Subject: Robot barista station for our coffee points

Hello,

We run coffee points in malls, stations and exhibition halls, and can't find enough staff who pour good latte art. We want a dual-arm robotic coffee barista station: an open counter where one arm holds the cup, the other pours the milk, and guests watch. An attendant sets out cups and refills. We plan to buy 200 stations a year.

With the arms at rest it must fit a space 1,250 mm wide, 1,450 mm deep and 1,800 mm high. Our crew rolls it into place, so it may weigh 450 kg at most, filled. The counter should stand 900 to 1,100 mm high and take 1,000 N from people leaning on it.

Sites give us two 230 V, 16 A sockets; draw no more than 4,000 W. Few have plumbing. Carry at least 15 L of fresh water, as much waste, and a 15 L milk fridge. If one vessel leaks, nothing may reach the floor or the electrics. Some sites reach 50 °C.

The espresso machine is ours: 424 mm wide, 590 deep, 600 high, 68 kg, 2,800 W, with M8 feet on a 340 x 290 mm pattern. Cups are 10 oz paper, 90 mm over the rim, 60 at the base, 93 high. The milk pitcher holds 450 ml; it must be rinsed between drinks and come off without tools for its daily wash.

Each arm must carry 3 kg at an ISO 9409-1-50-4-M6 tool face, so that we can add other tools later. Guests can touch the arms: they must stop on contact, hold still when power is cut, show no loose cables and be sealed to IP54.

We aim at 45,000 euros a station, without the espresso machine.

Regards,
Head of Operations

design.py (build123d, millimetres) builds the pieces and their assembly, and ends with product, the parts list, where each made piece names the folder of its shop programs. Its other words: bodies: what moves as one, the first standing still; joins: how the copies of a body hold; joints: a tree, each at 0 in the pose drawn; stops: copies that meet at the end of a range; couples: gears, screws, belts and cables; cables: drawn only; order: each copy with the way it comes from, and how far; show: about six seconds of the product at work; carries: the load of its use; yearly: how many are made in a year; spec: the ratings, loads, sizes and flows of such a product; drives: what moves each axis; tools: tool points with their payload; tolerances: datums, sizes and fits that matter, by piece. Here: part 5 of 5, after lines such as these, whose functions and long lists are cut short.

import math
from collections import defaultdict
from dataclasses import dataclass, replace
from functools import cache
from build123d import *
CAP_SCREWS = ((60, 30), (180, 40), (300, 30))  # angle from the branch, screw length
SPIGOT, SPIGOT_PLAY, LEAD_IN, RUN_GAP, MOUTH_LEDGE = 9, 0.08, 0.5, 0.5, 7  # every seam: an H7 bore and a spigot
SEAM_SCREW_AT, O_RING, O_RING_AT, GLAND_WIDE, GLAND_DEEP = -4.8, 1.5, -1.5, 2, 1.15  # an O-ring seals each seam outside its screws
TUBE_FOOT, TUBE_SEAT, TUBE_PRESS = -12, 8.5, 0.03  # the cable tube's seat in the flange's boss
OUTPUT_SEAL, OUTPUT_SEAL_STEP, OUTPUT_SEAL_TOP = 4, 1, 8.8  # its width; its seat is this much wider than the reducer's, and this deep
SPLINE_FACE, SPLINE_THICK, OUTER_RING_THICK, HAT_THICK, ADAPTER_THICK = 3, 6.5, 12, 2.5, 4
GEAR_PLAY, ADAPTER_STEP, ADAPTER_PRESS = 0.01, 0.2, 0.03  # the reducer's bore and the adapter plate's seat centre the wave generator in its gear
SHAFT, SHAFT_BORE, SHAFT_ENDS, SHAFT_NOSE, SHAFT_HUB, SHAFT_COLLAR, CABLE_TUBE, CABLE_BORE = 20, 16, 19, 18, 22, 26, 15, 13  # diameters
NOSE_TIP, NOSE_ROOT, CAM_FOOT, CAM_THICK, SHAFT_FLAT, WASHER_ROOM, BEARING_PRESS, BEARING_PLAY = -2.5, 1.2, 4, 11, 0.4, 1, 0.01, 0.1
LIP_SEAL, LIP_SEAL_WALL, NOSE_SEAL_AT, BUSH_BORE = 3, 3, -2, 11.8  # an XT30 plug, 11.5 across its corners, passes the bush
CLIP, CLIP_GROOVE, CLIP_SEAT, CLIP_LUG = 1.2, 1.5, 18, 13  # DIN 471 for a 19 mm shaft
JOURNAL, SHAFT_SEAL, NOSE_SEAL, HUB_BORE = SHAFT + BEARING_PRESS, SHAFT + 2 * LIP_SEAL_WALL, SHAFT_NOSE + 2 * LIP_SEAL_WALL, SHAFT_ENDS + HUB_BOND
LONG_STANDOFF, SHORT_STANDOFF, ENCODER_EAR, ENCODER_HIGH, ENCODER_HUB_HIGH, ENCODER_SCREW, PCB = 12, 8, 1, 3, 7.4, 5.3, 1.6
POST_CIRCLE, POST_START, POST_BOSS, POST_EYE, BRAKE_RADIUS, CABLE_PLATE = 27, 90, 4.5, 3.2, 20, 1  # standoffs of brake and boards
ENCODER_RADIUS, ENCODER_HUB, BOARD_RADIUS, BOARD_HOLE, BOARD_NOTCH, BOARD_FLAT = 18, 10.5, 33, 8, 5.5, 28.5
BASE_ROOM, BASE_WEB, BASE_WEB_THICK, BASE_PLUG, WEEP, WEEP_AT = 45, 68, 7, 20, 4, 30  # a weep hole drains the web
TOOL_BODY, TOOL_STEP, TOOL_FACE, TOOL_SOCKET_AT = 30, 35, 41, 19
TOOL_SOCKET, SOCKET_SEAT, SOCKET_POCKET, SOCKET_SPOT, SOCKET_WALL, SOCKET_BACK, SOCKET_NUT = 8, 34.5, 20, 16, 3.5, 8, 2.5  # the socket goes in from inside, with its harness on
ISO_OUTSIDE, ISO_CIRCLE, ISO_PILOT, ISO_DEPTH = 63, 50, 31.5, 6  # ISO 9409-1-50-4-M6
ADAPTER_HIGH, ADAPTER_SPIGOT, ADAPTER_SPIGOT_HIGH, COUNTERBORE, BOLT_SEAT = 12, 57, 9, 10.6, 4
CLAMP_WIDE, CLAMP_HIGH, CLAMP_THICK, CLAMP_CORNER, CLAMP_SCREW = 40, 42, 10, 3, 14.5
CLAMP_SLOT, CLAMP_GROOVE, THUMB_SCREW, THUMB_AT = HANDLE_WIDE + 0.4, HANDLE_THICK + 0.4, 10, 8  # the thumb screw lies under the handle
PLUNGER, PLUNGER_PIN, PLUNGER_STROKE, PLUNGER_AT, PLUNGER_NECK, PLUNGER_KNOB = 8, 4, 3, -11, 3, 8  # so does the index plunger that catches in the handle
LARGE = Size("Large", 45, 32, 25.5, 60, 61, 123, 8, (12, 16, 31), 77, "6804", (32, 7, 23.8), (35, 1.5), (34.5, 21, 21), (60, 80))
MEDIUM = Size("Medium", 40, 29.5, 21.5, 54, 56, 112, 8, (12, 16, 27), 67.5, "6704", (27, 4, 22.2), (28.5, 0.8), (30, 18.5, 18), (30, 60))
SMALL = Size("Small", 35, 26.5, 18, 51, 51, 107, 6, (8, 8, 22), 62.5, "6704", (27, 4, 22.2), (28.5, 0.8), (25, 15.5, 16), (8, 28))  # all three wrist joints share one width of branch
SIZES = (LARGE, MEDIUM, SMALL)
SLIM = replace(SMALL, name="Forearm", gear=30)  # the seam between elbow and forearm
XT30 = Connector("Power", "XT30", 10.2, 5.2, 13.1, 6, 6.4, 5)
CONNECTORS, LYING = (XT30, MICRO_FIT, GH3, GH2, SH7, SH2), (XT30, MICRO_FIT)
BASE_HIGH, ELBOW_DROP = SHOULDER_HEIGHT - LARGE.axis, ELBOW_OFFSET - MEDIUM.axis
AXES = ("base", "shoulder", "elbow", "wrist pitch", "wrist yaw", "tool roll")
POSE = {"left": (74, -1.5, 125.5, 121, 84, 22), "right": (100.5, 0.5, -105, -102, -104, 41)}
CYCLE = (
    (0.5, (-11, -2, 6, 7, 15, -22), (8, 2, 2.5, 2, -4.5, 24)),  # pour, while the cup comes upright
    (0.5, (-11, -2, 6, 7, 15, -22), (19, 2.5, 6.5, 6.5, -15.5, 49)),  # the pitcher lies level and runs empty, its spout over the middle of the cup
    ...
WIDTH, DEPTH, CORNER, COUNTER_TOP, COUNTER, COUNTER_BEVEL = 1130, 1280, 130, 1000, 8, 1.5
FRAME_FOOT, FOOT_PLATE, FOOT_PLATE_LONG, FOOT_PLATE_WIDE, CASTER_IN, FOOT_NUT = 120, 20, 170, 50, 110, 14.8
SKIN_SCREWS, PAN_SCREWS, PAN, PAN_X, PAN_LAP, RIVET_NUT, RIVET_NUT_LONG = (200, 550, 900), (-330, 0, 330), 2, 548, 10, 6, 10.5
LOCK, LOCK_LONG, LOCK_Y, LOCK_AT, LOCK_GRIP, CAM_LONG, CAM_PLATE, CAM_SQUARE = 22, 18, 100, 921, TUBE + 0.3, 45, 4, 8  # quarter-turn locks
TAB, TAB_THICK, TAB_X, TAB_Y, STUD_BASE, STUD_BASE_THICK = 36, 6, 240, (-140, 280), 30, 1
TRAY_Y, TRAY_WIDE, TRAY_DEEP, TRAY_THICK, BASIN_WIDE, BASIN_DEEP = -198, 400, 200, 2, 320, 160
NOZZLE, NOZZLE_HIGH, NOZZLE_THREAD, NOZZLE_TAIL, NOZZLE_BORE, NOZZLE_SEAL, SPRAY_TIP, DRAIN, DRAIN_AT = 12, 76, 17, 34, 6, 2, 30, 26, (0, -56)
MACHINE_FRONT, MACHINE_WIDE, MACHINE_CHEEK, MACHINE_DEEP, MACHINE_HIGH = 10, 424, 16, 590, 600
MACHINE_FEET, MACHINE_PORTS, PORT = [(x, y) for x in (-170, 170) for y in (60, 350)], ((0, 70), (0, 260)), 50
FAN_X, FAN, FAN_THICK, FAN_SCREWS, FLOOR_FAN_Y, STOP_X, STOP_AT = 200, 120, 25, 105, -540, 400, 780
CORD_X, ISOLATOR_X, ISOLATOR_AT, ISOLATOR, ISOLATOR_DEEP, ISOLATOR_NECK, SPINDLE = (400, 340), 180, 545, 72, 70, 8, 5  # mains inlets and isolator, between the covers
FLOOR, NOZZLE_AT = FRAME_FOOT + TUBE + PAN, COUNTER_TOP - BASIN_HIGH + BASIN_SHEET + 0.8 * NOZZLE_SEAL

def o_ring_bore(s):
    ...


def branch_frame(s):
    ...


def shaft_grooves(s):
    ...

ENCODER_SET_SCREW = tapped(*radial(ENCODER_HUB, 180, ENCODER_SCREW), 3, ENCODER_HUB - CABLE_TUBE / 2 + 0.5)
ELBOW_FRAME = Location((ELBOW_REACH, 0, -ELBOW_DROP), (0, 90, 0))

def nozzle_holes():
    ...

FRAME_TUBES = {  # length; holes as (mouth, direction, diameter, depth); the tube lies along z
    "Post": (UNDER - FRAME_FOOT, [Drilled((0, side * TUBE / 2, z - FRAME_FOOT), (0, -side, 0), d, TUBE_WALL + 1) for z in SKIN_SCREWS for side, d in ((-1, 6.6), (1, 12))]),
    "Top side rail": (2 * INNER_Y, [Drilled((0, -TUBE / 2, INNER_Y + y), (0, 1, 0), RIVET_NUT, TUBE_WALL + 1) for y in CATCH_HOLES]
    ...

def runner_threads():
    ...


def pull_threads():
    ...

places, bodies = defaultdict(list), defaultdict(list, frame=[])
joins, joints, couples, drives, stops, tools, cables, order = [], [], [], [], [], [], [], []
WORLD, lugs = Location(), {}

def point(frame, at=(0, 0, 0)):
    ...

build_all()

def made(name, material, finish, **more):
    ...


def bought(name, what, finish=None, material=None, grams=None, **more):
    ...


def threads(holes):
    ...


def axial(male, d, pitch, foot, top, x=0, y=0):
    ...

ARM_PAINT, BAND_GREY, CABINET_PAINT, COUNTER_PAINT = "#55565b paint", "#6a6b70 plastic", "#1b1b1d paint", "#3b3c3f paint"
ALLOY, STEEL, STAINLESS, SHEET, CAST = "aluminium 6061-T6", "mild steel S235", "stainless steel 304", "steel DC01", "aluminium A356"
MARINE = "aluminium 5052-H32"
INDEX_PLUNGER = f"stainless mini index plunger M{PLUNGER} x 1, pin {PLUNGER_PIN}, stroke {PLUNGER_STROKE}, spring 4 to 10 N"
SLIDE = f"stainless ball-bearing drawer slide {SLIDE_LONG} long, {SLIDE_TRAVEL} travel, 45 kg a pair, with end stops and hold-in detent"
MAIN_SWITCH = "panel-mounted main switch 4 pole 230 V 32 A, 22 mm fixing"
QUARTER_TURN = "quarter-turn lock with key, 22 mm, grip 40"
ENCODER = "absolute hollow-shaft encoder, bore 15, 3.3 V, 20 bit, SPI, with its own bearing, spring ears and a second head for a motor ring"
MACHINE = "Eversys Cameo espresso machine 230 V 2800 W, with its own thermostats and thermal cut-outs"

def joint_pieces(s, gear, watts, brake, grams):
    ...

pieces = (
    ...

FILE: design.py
    joint_pieces(LARGE, 20, 300, 1.2, (320, 105, 85, 75, 115, 215, 195)) | joint_pieces(MEDIUM, 17, 180, 0.6, (205, 80, 60, 60, 90, 185, 135))
    | joint_pieces(SMALL, 14, 100, 0.3, (125, 40, 40, 45, 60, 160, 85))
    | made("Cable plate", STAINLESS, "stainless steel") | made("Drive board", "FR4", "green plastic")
    | bought("Plate grommet", "grommet 15 x 1, bore 12", "black rubber", "rubber EPDM", 0.4) | bought("Cable bush", f"nylon cable bush for a {CABLE_BORE} mm hole", "white plastic", "PA6", 0.3)
    | bought("Shaft seal", f"shaft seal {SHAFT} x {SHAFT_SEAL} x {LIP_SEAL}", "black rubber", "rubber NBR", 1.5)
    | bought("Nose seal", f"shaft seal {SHAFT_NOSE} x {NOSE_SEAL} x {LIP_SEAL}", "black rubber", "rubber NBR", 1.4)
    | bought("Circlip", "circlip DIN 471 19 x 1.2", "blackened steel", "spring steel", 1.2, flexible=True)
    | bought("Motor encoder ring", f"magnetic encoder ring {2 * ENCODER_RADIUS} x {SHAFT_ENDS}", "black plastic", "aluminium", 7)
    | bought("Encoder body", ENCODER, "black plastic", "aluminium", 9) | bought("Encoder hub", ENCODER, "steel", "steel", 9, threads=threads([ENCODER_SET_SCREW]))
    | {k: v for c in CONNECTORS for half in ("socket", "plug")
       for k, v in bought(f"{c.name} {half}", f"{c.sold_as} {half}", "yellow plastic" if c is XT30 else "white plastic", "PA6 V0", 1.2 if c in LYING else 0.2).items()}
    | bought("Long standoff", "brass standoff M3 x 12, male-female", "brass", "brass", 2, threads=[axial(True, 3, 0.5, 0, -8), axial(False, 3, 0.5, LONG_STANDOFF, LONG_STANDOFF - 6.5)])
    | bought("Short standoff", "brass standoff M3 x 8, male-female", "brass", "brass", 1.3, threads=[axial(True, 3, 0.5, 0, -6), axial(False, 3, 0.5, SHORT_STANDOFF, SHORT_STANDOFF - 6.5)])
    | {f"Bearing 6804 {part} ring": {"bought": "BEARING 6804"} for part in ("inner", "outer")}
    | {k: v for name, what, grams in (("Bearing 6704", "ball bearing 6704ZZ, 20 x 27 x 4", 6), ("Flanged bearing 6704", "flanged ball bearing F6704ZZ, 20 x 27 x 4", 6.5),
                                      ("Flanged bearing 6804", "flanged ball bearing F6804ZZ, 20 x 32 x 7", 20))
       for part, share in (("inner", 0.45), ("outer", 0.55)) for k, v in bought(f"{name} {part} ring", what, "steel", "bearing steel 100Cr6", round(share * grams, 1)).items()}
    | {f"Wave washer {series}": {"bought": f"wave spring washer for bearing {series}, free height 2", "material": "spring steel", "finish": "blackened steel", "flexible": True, "grams": 0.4} for series in ("6704", "6804")}
    | {name: {"bought": what} for name, what in {
        "Seam screw, thread lock": "ISO10642 M3x8", "Reducer screw, thread lock": "ISO4762 M3x25", "Output screw, thread lock": "ISO4762 M3x20", "Cable plate screw, thread lock": "ISO7380 M3x6",
        "Foot bolt, thread lock": "ISO4762 M8x30", "Tool bolt, thread lock": "ISO4762 M6x12", "Tang screw, thread lock": "ISO4762 M3x8",
        "Encoder set screw": "ISO4026 M3x3", "Dowel": "ISO2338 6x16", "Tool pin": "ISO2338 6x12", "Clocking dowel": "ISO2338 3x8", "Panel screw": "ISO7380 M4x12",
        "Fan screw": "ISO7380 M4x12", "Catch screw": "ISO7380 M4x16", "Skin screw": "ISO4762 M5x8", "Machine bolt": "ISO4762 M8x20", "Foot lock nut": "ISO4032 M16", "Clinch nut": "CLINCH M5"}.items()}
    | {f"Cap screw {n} mm, nylon patch": {"bought": f"ISO4762 M3x{n}", "material": STAINLESS, "finish": "stainless steel"} for _, n in CAP_SCREWS}
    | bought("Clamp screw, thread lock", "ISO4762 M4x25", "stainless steel", STAINLESS)
    | bought("Thumb screw", "knurled thumb screw DIN 653 M4 x 10", "stainless steel", STAINLESS, 6, threads=[axial(True, 4, 0.7, 0, -THUMB_SCREW)])
    | made("Base", CAST, ARM_PAINT, threads=[axial(False, BASE_PLUG, 1.5, BASE_WEB, BASE_WEB + BASE_WEB_THICK)]) | made("Elbow", CAST, ARM_PAINT) | made("Trim ring", ALLOY, "#3f4044 paint")
    | {k: v for name in ("Shoulder collar", "Elbow collar", "Forearm collar", "Wrist collar", "Upper arm tube", "Forearm tube", "Tool flange", "Tool adapter") for k, v in made(name, ALLOY, ARM_PAINT).items()}
    | made("Cup cone", "PA12", ARM_PAINT) | made("Pitcher cone", ALLOY, ARM_PAINT) | made("Cup band", ALLOY, "aluminium") | made("Pitcher clamp", STAINLESS, "stainless steel")
    | made("Forearm seam band", "silicone", BAND_GREY)
    | {k: v for s in (*SIZES, SLIM) for k, v in bought(f"{s.name} seam O-ring", f"ORING {o_ring_bore(s):g}x{O_RING}", "black rubber", "rubber FKM").items()}
    | bought("Plunger body, thread lock", INDEX_PLUNGER, "stainless steel", STAINLESS, 4, threads=[axial(True, PLUNGER, 1, 0, CLAMP_GROOVE + 0.6 - CLAMP_THICK)])
    | bought("Plunger pin", INDEX_PLUNGER, "stainless steel", STAINLESS, 7)
    | bought("Pitcher", "milk pitcher 450 ml, its handle pierced 4.5", "chrome", STAINLESS, 190) | bought("Paper cup", "paper cup 10 oz, 90 mm rim", "#2a2a2c plastic", "card", 10, prop=True, inside="white plastic")
    | bought("Base plug", "panel connector M20: 48 V 20 A, 48 V 1 A and CAN", "nickel", "brass", 70, threads=[axial(True, BASE_PLUG, 1.5, 0, 12)])
    | bought("Tool socket", "rear-mounted panel connector M8 x 1 with seal and cap, 48 V 1 A and CAN", "nickel", "brass", 6, threads=[axial(True, TOOL_SOCKET, 1, 0, 14)])
    | bought("Tool socket nut", "connector nut M8 x 1", "nickel", "brass", 1, threads=[axial(False, TOOL_SOCKET, 1, 0, SOCKET_NUT)])
    | {k: v for name in (*FRAME_TUBES, "Foot plate", "Arm plate", "Counter tab", "Display tray", "Door stiffener") for k, v in made(name, STEEL, CABINET_PAINT).items()}
    | {k: v for name in ("Front skin", "Rear skin", "Rear cover", "Skin floor", "Skin rib", "Left hand door", "Right hand door") for k, v in made(name, SHEET, CABINET_PAINT).items()}
    | {k: v for name in ("Partition", "Spill tray", "Spill tray end", "Slide bearer", "Drawer", "Basin", "Basin end", "Drain seat", "Grate ledge", "Nozzle pad", "Grate")
       for k, v in made(name, STAINLESS, "stainless steel").items()}
    | made("Rinse nozzle", STAINLESS, "stainless steel", threads=[axial(True, NOZZLE, 1, -2, -NOZZLE_THREAD), *threads(nozzle_holes())])
    | bought("Spray tip", "full-cone spray nozzle M8", "stainless steel", STAINLESS, 28, threads=[axial(True, 8, 1.25, 0, -9)])
    | bought("Nozzle nut", "stainless lock nut M12 x 1", "stainless steel", STAINLESS, 8, threads=[axial(False, NOZZLE, 1, 0, 6)])
    | made("Tray flange", STAINLESS, "chrome") | made("Counter", MARINE, COUNTER_PAINT) | made("Apron", MARINE, CABINET_PAINT)
    | made("Display bezel", "acrylic", "black plastic") | made("Light guide", "acrylic", "#3fc8e6 plastic")
    | bought("Display module", "bar LCD 24 V 6 W with edge light", "black plastic", "glass", 180) | bought("Display glass", "toughened cover glass 353 x 73 x 3", "#0c0d10 plastic", "glass", 185)
    | bought("Light strip", "LED neon strip 24 V 8 W, 4 x 5", "#3fc8e6 plastic", "silicone", 60)
    | bought("Hinge pin half", "weld-on hinge 80 mm", CABINET_PAINT, STEEL, 60) | bought("Hinge socket half", "weld-on hinge 80 mm", CABINET_PAINT, STEEL, 55)
    | bought("Lock housing", QUARTER_TURN, "chrome", "zinc", 35, threads=[axial(True, LOCK, 1.5, 0, -LOCK_LONG)])
    | bought("Lock barrel", QUARTER_TURN, "chrome", "zinc", 50, threads=[axial(True, 6, 1, 0.5 - LOCK_GRIP - CAM_PLATE, -LOCK_GRIP - 14)])
    | bought("Lock cam", "cam 45 x 4 for a quarter-turn lock", "zinc steel", STEEL, 30)
    | bought("Lock ring nut", "serrated nut M22 x 1.5", "zinc steel", STEEL, 8, threads=[axial(False, LOCK, 1.5, 0, 4)])
    | bought("Flange nut", "flange lock nut M6, DIN 6926", "zinc steel", STEEL, 3.5, threads=[axial(False, 6, 1, 0, 9.1)])
    | bought("Rivet nut", "flush rivet nut M4 x 10.5", "stainless steel", STAINLESS, 1.1, threads=[axial(False, 4, 0.7, 6 - RIVET_NUT_LONG, -RIVET_NUT_LONG)])
    | bought("Earth lug", "earth ring terminal M6", "brass", "brass", 2) | bought("Leak sensor", "leak sensor 24 V 1 W", "black plastic", "PP", 40)
    | bought("Slide rail", SLIDE, "stainless steel", STAINLESS, 330) | bought("Slide runner", SLIDE, "stainless steel", STAINLESS, 220, threads=threads(runner_threads()))
    | bought("Drawer screw", "ISO7380 M4x8", "stainless steel", STAINLESS)
    | bought("Door pull", "recessed door pull, rear-mounted", "black plastic", "PA6-GF30", 45, threads=threads(pull_threads()))
    | bought("Door catch", "magnetic door catch 20 N with safety contact", "black plastic", "PA6", 30) | bought("Foot catch", "magnetic door catch 40 N", "black plastic", "PA6", 25)
    | bought("Levelling foot", "levelling foot M16 x 105", "zinc steel", STEEL, 380, threads=[axial(True, 16, 2, 30, 135)])
    | bought("Caster", "swivel caster 75 mm, M12 stem, 150 kg", "zinc steel", STEEL, 650, threads=[axial(True, 12, 1.75, 0, FOOT_PLATE - 1)])
    | bought("Weld stud", "weld-on stud M6 x 16 with a 30 mm base plate", "steel", STEEL, 9, threads=[axial(True, 6, 1, -STUD_BASE_THICK, -17)])
    | bought("Counter stud", "aluminium weld-on stud M6 x 16 with a 30 mm base plate", "aluminium", MARINE, 3, threads=[axial(True, 6, 1, -STUD_BASE_THICK, -17)])
    | bought("Spill tray stud", "stainless weld-on stud M6 x 16 with a 30 mm base plate", "stainless steel", STAINLESS, 9, threads=[axial(True, 6, 1, -STUD_BASE_THICK, -17)])
    | bought("Spill tray nut", "stainless flange lock nut M6, DIN 6926", "stainless steel", STAINLESS, 3.5, threads=[axial(False, 6, 1, 0, 9.1)])
    | bought("Fridge", "milk fridge 20 L, 230 V 80 W, front-breathing, on 50 mm skids", "black paint", SHEET, 26000)
    | bought("Pump", "diaphragm demand pump 24 V 60 W, with check valve, pressure switch 2.8 to 3.8 bar and bypass at 4 bar, on 50 mm skids", "black plastic", "PP", 2500)
    | bought("Accumulator", "diaphragm accumulator 1 L, 8 bar", "black plastic", "PP", 600)
    | bought("Water filter", "water filter cartridge with head", "white plastic", "PP", 1800) | bought("Rinse valve", "solenoid valve 24 V 5 W, 3/8 inch, on 50 mm skids", "black plastic", "PP", 300)
    | bought("Arm controller", "arm controller 230 V 400 W, mains input capped there, outputs 48 V 20 A peak and 48 V 1 A fused, with brake chopper, safe torque off and safety-rated limits on joint angle, speed and contact force", "grey paint", SHEET, 9000)
    | bought("Suction lance", "suction lance with shut-off quick coupling and plug-in float switch 24 V", "white plastic", "PP", 160) | bought("Waste lid", "lid with two hose inlets and float switch 24 V", "black plastic", "PP", 220)
    | bought("Waste can", "wide-neck can 20 L with two handles, for water to 95 C", "white plastic", "PP", 950)
    | bought("Water barrel", "water barrel 18 L with two handles", "#7fb2d8 plastic", "PET", 760) | bought("DIN rail", "DIN rail 35 x 7.5", "zinc steel", SHEET, 310)
    | {k: v for name, what, grams in (
        ("Terminal block", "terminal block 230 V 32 A with earth terminals", 120),
        ("Machine breaker", "circuit breaker 230 V 16 A with 30 mA residual current trip", 220), ("Station breaker", "circuit breaker 230 V 16 A with 30 mA residual current trip", 220),
        *[(f"{n} contactor", "contactor 2 pole 230 V 25 A, coil 24 V 4 W, with mirror contact", 230) for n in ("First", "Second")],
        ("Power supply", "power supply 230 V to 24 V 480 W", 1500), ("Fuse block", "fuse terminals 24 V: 2 A, 10 A, 4 A, 4 A and 1 A", 110), ("Pump relay", "relay 24 V 25 A", 110),
        ("Safety relay", "two-channel safety relay 24 V, 6 contacts", 300), ("IO module", "I/O controller 24 V with 8 inputs and 8 relay outputs of 3 A", 200),
        ("Computer", "fanless computer 24 V 35 W", 1600), ("Router", "cellular router 24 V 5 W", 350)) for k, v in bought(name, what, "grey plastic", "PC-ABS V0", grams).items()}
    | bought("Main isolator", MAIN_SWITCH, "grey plastic", "PC-ABS V0", 280, threads=[axial(True, 22, 1, 0, ISOLATOR_NECK)]) | bought("Isolator spindle", MAIN_SWITCH, "zinc steel", STEEL, 9)
    | bought("Isolator plate", "front plate with gasket for a 22 mm fixing, IP65", "yellow plastic", "PA6", 25, threads=[axial(False, 22, 1, 0, ISOLATOR_NECK)])
    | bought("Isolator handle", "padlockable handle for a 5 mm square", "red plastic", "PA6", 25)
    | bought("Cable entry", "cable entry plate IP65 for ten cables, 50 x 2", "black rubber", "TPE", 14) | bought("Counter grommet", "grommet 50 x 8", "black rubber", "rubber EPDM", 9)
    | bought("Rail grommet", "grommet 8 x 2", "black rubber", "rubber EPDM", 0.3) | bought("Nozzle seal", "sealing washer 12 x 20 x 2", "black rubber", "rubber EPDM", 0.5)
    | bought("Display tape", "acrylic foam tape 3 mm", "grey plastic", "foam", 12)
    | bought("Fan", "fan 120 x 25 with finger guard, 24 V 3 W", "black plastic", "PBT-GF30", 160, threads=[axial(False, 4, 0.7, 0, FAN_THICK, u * FAN_SCREWS / 2, v * FAN_SCREWS / 2) for u in (-1, 1) for v in (-1, 1)])
    | bought("Stop button", "emergency stop button 22 mm with two break contacts", "red plastic", "PA6", 50, threads=[axial(True, 22, 1, 0, -14)])
    | bought("Button nut", "lock nut M22 x 1", "black plastic", "PA6", 3, threads=[axial(False, 22, 1, 0, -6)])
    | bought("Mains inlet", "mains inlet socket 230 V 16 A, M20", "blue plastic", "PA6 V0", 35, threads=[axial(True, 20, 1.5, 0, -12)])
    | bought("Inlet nut", "lock nut M20 x 1.5", "black plastic", "PA6", 3, threads=[axial(False, 20, 1.5, 0, -6)])
    | bought("Drain", "drain fitting 19 mm with gasket", "stainless steel", STAINLESS, 70, threads=[axial(True, DRAIN, 1.5, 0, -16)])
    | bought("Drain nut", "back nut M26 x 1.5", "stainless steel", STAINLESS, 20, threads=[axial(False, DRAIN, 1.5, 0, 7)])
    | bought("Espresso machine", MACHINE, "#2c2d30 paint", SHEET, 63000, threads=[axial(False, 8, 1.25, 0, 16, x, y - MACHINE_FRONT) for x, y in MACHINE_FEET])
    | {k: v for name, finish, material, grams in (
        ("Bean hoppers", "#111113 plastic", "PC", 1500), ("Hopper lids", "#38393c plastic", "ABS", 450), ("Machine fascia", "#0c0d10 plastic", "glass", 250),
        ("Touchscreen", "#8b8d8f plastic", "glass", 200), ("Machine chin", "chrome", "zinc", 400), ("Fascia trim", "chrome", STAINLESS, 30), ("Coffee outlet", "chrome", STAINLESS, 900),
        ("Drip grid", "#45464a paint", STAINLESS, 700), ("Dial", "white plastic", "PC", 0.5), ("Dial button", "white plastic", "PC", 0.2), ("Wand", "chrome", STAINLESS, 110),
        ("Machine light", "#6fe3f5 plastic", "acrylic", 10)) for k, v in bought(name, MACHINE, finish, material, grams).items()})


SPIGOT_LAND = 1.5 - SPIGOT  # where a seam's fit is measured, clear of its screws


def fit(radius, z, size, **more):
    return {"at": [0, radius, z], "size": size, **more}


def level(radius, z, within):
    return {"at": [0, radius, z], "place": within}


def mouth_fit(s, frame=WORLD):
    return {"at": point(frame, (0, s.gear, SPIGOT_LAND)), "size": "H7"}


def joint_tolerances(s):
    """The brake stands on the bulkhead's face, and the rear bearing's flange in a recess in it; the levels that follow from it keep brake, encoder and wave washer in their gaps."""
    rear_seat, spigot, front, (_, (clip, _)) = s.rear_bearing + s.bearing[1] / 2, s.gear - SPIGOT_PLAY / 2, s.front_bearing + s.bearing[1], shaft_grooves(s)
    rim = s.adapter_seat + ADAPTER_PRESS / 2
    return {f"{s.name} housing": {"general": "ISO 2768-mK", "datums": [[0, s.gear - 1, s.shoulder], [0, s.gear, s.ring_foot]], "features": [
                fit(s.gear, s.ring_foot, "H6"), fit(s.adapter_seat, s.shoulder - 2, "H6", position=0.02), fit(s.seal_seat, OUTPUT_SEAL_TOP - 2, "H8", position=0.05), fit(s.stator[0], s.stator_top - 2, "H7", position=0.05),
                fit(s.bearing[0] / 2, rear_seat - 0.5, "H6", position=0.02, ra=0.8), mouth_fit(s, branch_frame(s)), level(BRAKE_RADIUS - 1, s.bulkhead, 0.05),
                level(s.bearing_flange[0] / 2 - 0.3, s.bulkhead - s.bearing_flange[1] - BEARING_PLAY, 0.05)]},
            f"{s.name} adapter plate": {"datums": [[0, s.gear - 1, s.shoulder], [0, rim, s.shoulder - 2]], "features": [
                fit(rim, s.shoulder - 2, "h6"), fit(s.bearing[0] / 2, s.front_bearing + 2, "H6", position=0.025 if s is LARGE else 0.02, ra=0.8), fit(SHAFT_SEAL / 2, s.gear_top + 2, "H8"),
                level(s.bearing[0] / 2 - 1, s.shoulder, 0.05), level(s.gear - 8, s.gear_top, 0.05)]},
            f"{s.name} motor shaft": {"datums": [[0, SHAFT / 2 + 0.5, s.rear_bearing], [0, JOURNAL / 2, rear_seat]], "features": [
                *[fit(JOURNAL / 2, z, "h5", ra=0.4) for z in (s.front_bearing + 2, rear_seat)], fit(SHAFT_NOSE / 2, 0, "h8", ra=0.4),
                *[fit(SHAFT_ENDS / 2, z, "h5") for z in (CAM_FOOT + 5, s.bulkhead + 5)], fit(SHAFT_HUB / 2, s.stator_foot + 5, "h7"),
                *[{"at": [SHAFT_ENDS / 2 - SHAFT_FLAT, 0, z], "place": 0.04} for z in (CAM_FOOT + 5, s.bulkhead + 5)],
                level(SHAFT / 2 + 0.5, front, 0.05), level(CLIP_SEAT / 2 + 0.25, clip + CLIP_GROOVE, 0.05)]},
            f"{s.name} output flange": {"datums": [[0, s.spline - 1, SPLINE_FACE], [0, spigot, SPIGOT_LAND]], "features": [
                fit(spigot, SPIGOT_LAND, "h7"), fit(s.gland, O_RING_AT, "h9"), fit(s.spline + 0.02, SPLINE_FACE + 0.6, "H7"), fit(NOSE_SEAL / 2, NOSE_SEAL_AT + 1, "H8", position=0.05),
                fit(CABLE_TUBE / 2, TUBE_FOOT + 2, "H6", position=0.03)]},
            f"{s.name} cable tube": {"features": [fit(CABLE_TUBE / 2, s.bulkhead, "h7"), fit((CABLE_TUBE + TUBE_PRESS) / 2, TUBE_FOOT + 2, "h5")]}}


tolerances = ({piece: sizes for s in SIZES for piece, sizes in joint_tolerances(s).items()}
              | {f"{name} collar": {"datums": [[0, s.gear - 2, -SPIGOT], [0, s.gear - SPIGOT_PLAY / 2, SPIGOT_LAND]],
                                    "features": [fit(s.gear - SPIGOT_PLAY / 2, SPIGOT_LAND, "h7"), fit(s.gland, O_RING_AT, "h9")]}
                 for name, s in (("Shoulder", LARGE), ("Elbow", MEDIUM), ("Forearm", SLIM), ("Wrist", SMALL))}
              | {"Base": {"features": [mouth_fit(LARGE, Location((0, 0, BASE_HIGH)))]}, "Elbow": {"features": [mouth_fit(MEDIUM), mouth_fit(SLIM, ELBOW_FRAME)]},
                 "Tool flange": {"features": [mouth_fit(SMALL), fit(ISO_PILOT / 2, 3 - TOOL_FACE, "H7"), fit(ISO_OUTSIDE / 2, 3 - TOOL_FACE, "h8")]},
                 "Tool adapter": {"features": [fit(ISO_PILOT / 2 - 0.02, -2, "h7"), fit(ADAPTER_SPIGOT / 2, ADAPTER_HIGH + 1.5, "h7")]},
                 "Pitcher cone": {"features": [fit(ADAPTER_SPIGOT / 2 + SPIGOT_PLAY / 2, 1.5, "H8")]}})

# Electrics
# The switch bay lies behind the partition and two screwed covers; the doors open only on the wet bay, where every mains cable is sheathed from end to end.
# 230 V, 2 x 16 A: inlets -> main isolator, turned from outside -> one 30 mA breaker and two contactors in series for the espresso machine (12 A), one breaker for the terminal block (5 A),
#   which feeds both arm controllers, the fridge and the 24 V supply. Each mains cable has three cores, drawn as one
# Earth: terminal block -> studs on the partition and the frame; straps from the frame to the counter, the front skin and all four doors, and from the partition to the rear skin and its covers.
# 24 V, 20 A -> fuse block: safety relay 2 A, pump through its relay and its own pressure switch 10 A, IO module 4 A, computer with the display 4 A, router 1 A.
#   The module drives the pump relay, rinse valve, four fans and light strips. It reads the leak sensor and the floats (barrel empty, waste can full); each stops the water.
# 48 V, 8 A (20 A peak) from each controller, for the motors: arm cable -> base plug -> red and black wires from board to board.
# 48 V, 1 A fused, from each controller, in the yellow bus lead with the CAN pair: logic and brake of each board, and the tool socket.
# On each drive board: the bridge drives the motor (black leads), a switch the brake (blue lead), and SPI reads the encoder's two heads (white lead).
#   Thermistors at the bridge and in the winding (green lead) limit the current. A hybrid polymer capacitor and twelve ceramic ones carry the bridge's ripple.
# Stop: both buttons on the front and the four door contacts open the safety relay. It takes both 48 V rails from each controller, drops the machine's contactors,
#   and cuts the module's feed to pump relay and rinse valve. A motor that runs on can't feed the 1 A rail, so the brakes fall in at once.
# Limits: controllers and drive boards watch joint angle, speed and contact force by safety-rated means; past a limit the controller cuts both of its 48 V rails.
product = {
    "name": "Dual-arm robotic coffee barista station", "yearly": 200, "pieces": pieces, "bodies": bodies, "joins": joins, "joints": joints, "stops": stops,
    "couples": couples, "drives": drives, "tools": tools, "cables": cables, "order": order,
    "show": [{"move": {f"{side} {axis}": q for side, arm in zip(POSE, arms) for axis, q in zip(AXES, arm)}, "seconds": seconds} for seconds, *arms in CYCLE],
    "carries": [{"on": ["Counter-1"], "newtons": 1000}], "tolerances": tolerances,
    "spec": {"size": [WIDTH, DEPTH, COUNTER_TOP + MACHINE_HIGH], "grams": 400000, "volts": 230, "watts": 4000, "ambient": 50,
             "mates": [[f"Tool flange-{n}", f"PCD {ISO_CIRCLE}"] for n in (1, 2)],
             "flows": [{"of": "water", "bar": 4, "in": [0, TRAY_Y, NOZZLE_AT - NOZZLE_TAIL + 2], "out": [0, TRAY_Y, NOZZLE_AT + NOZZLE_HIGH + SPRAY_TIP - 1], "bore": 2}]}}
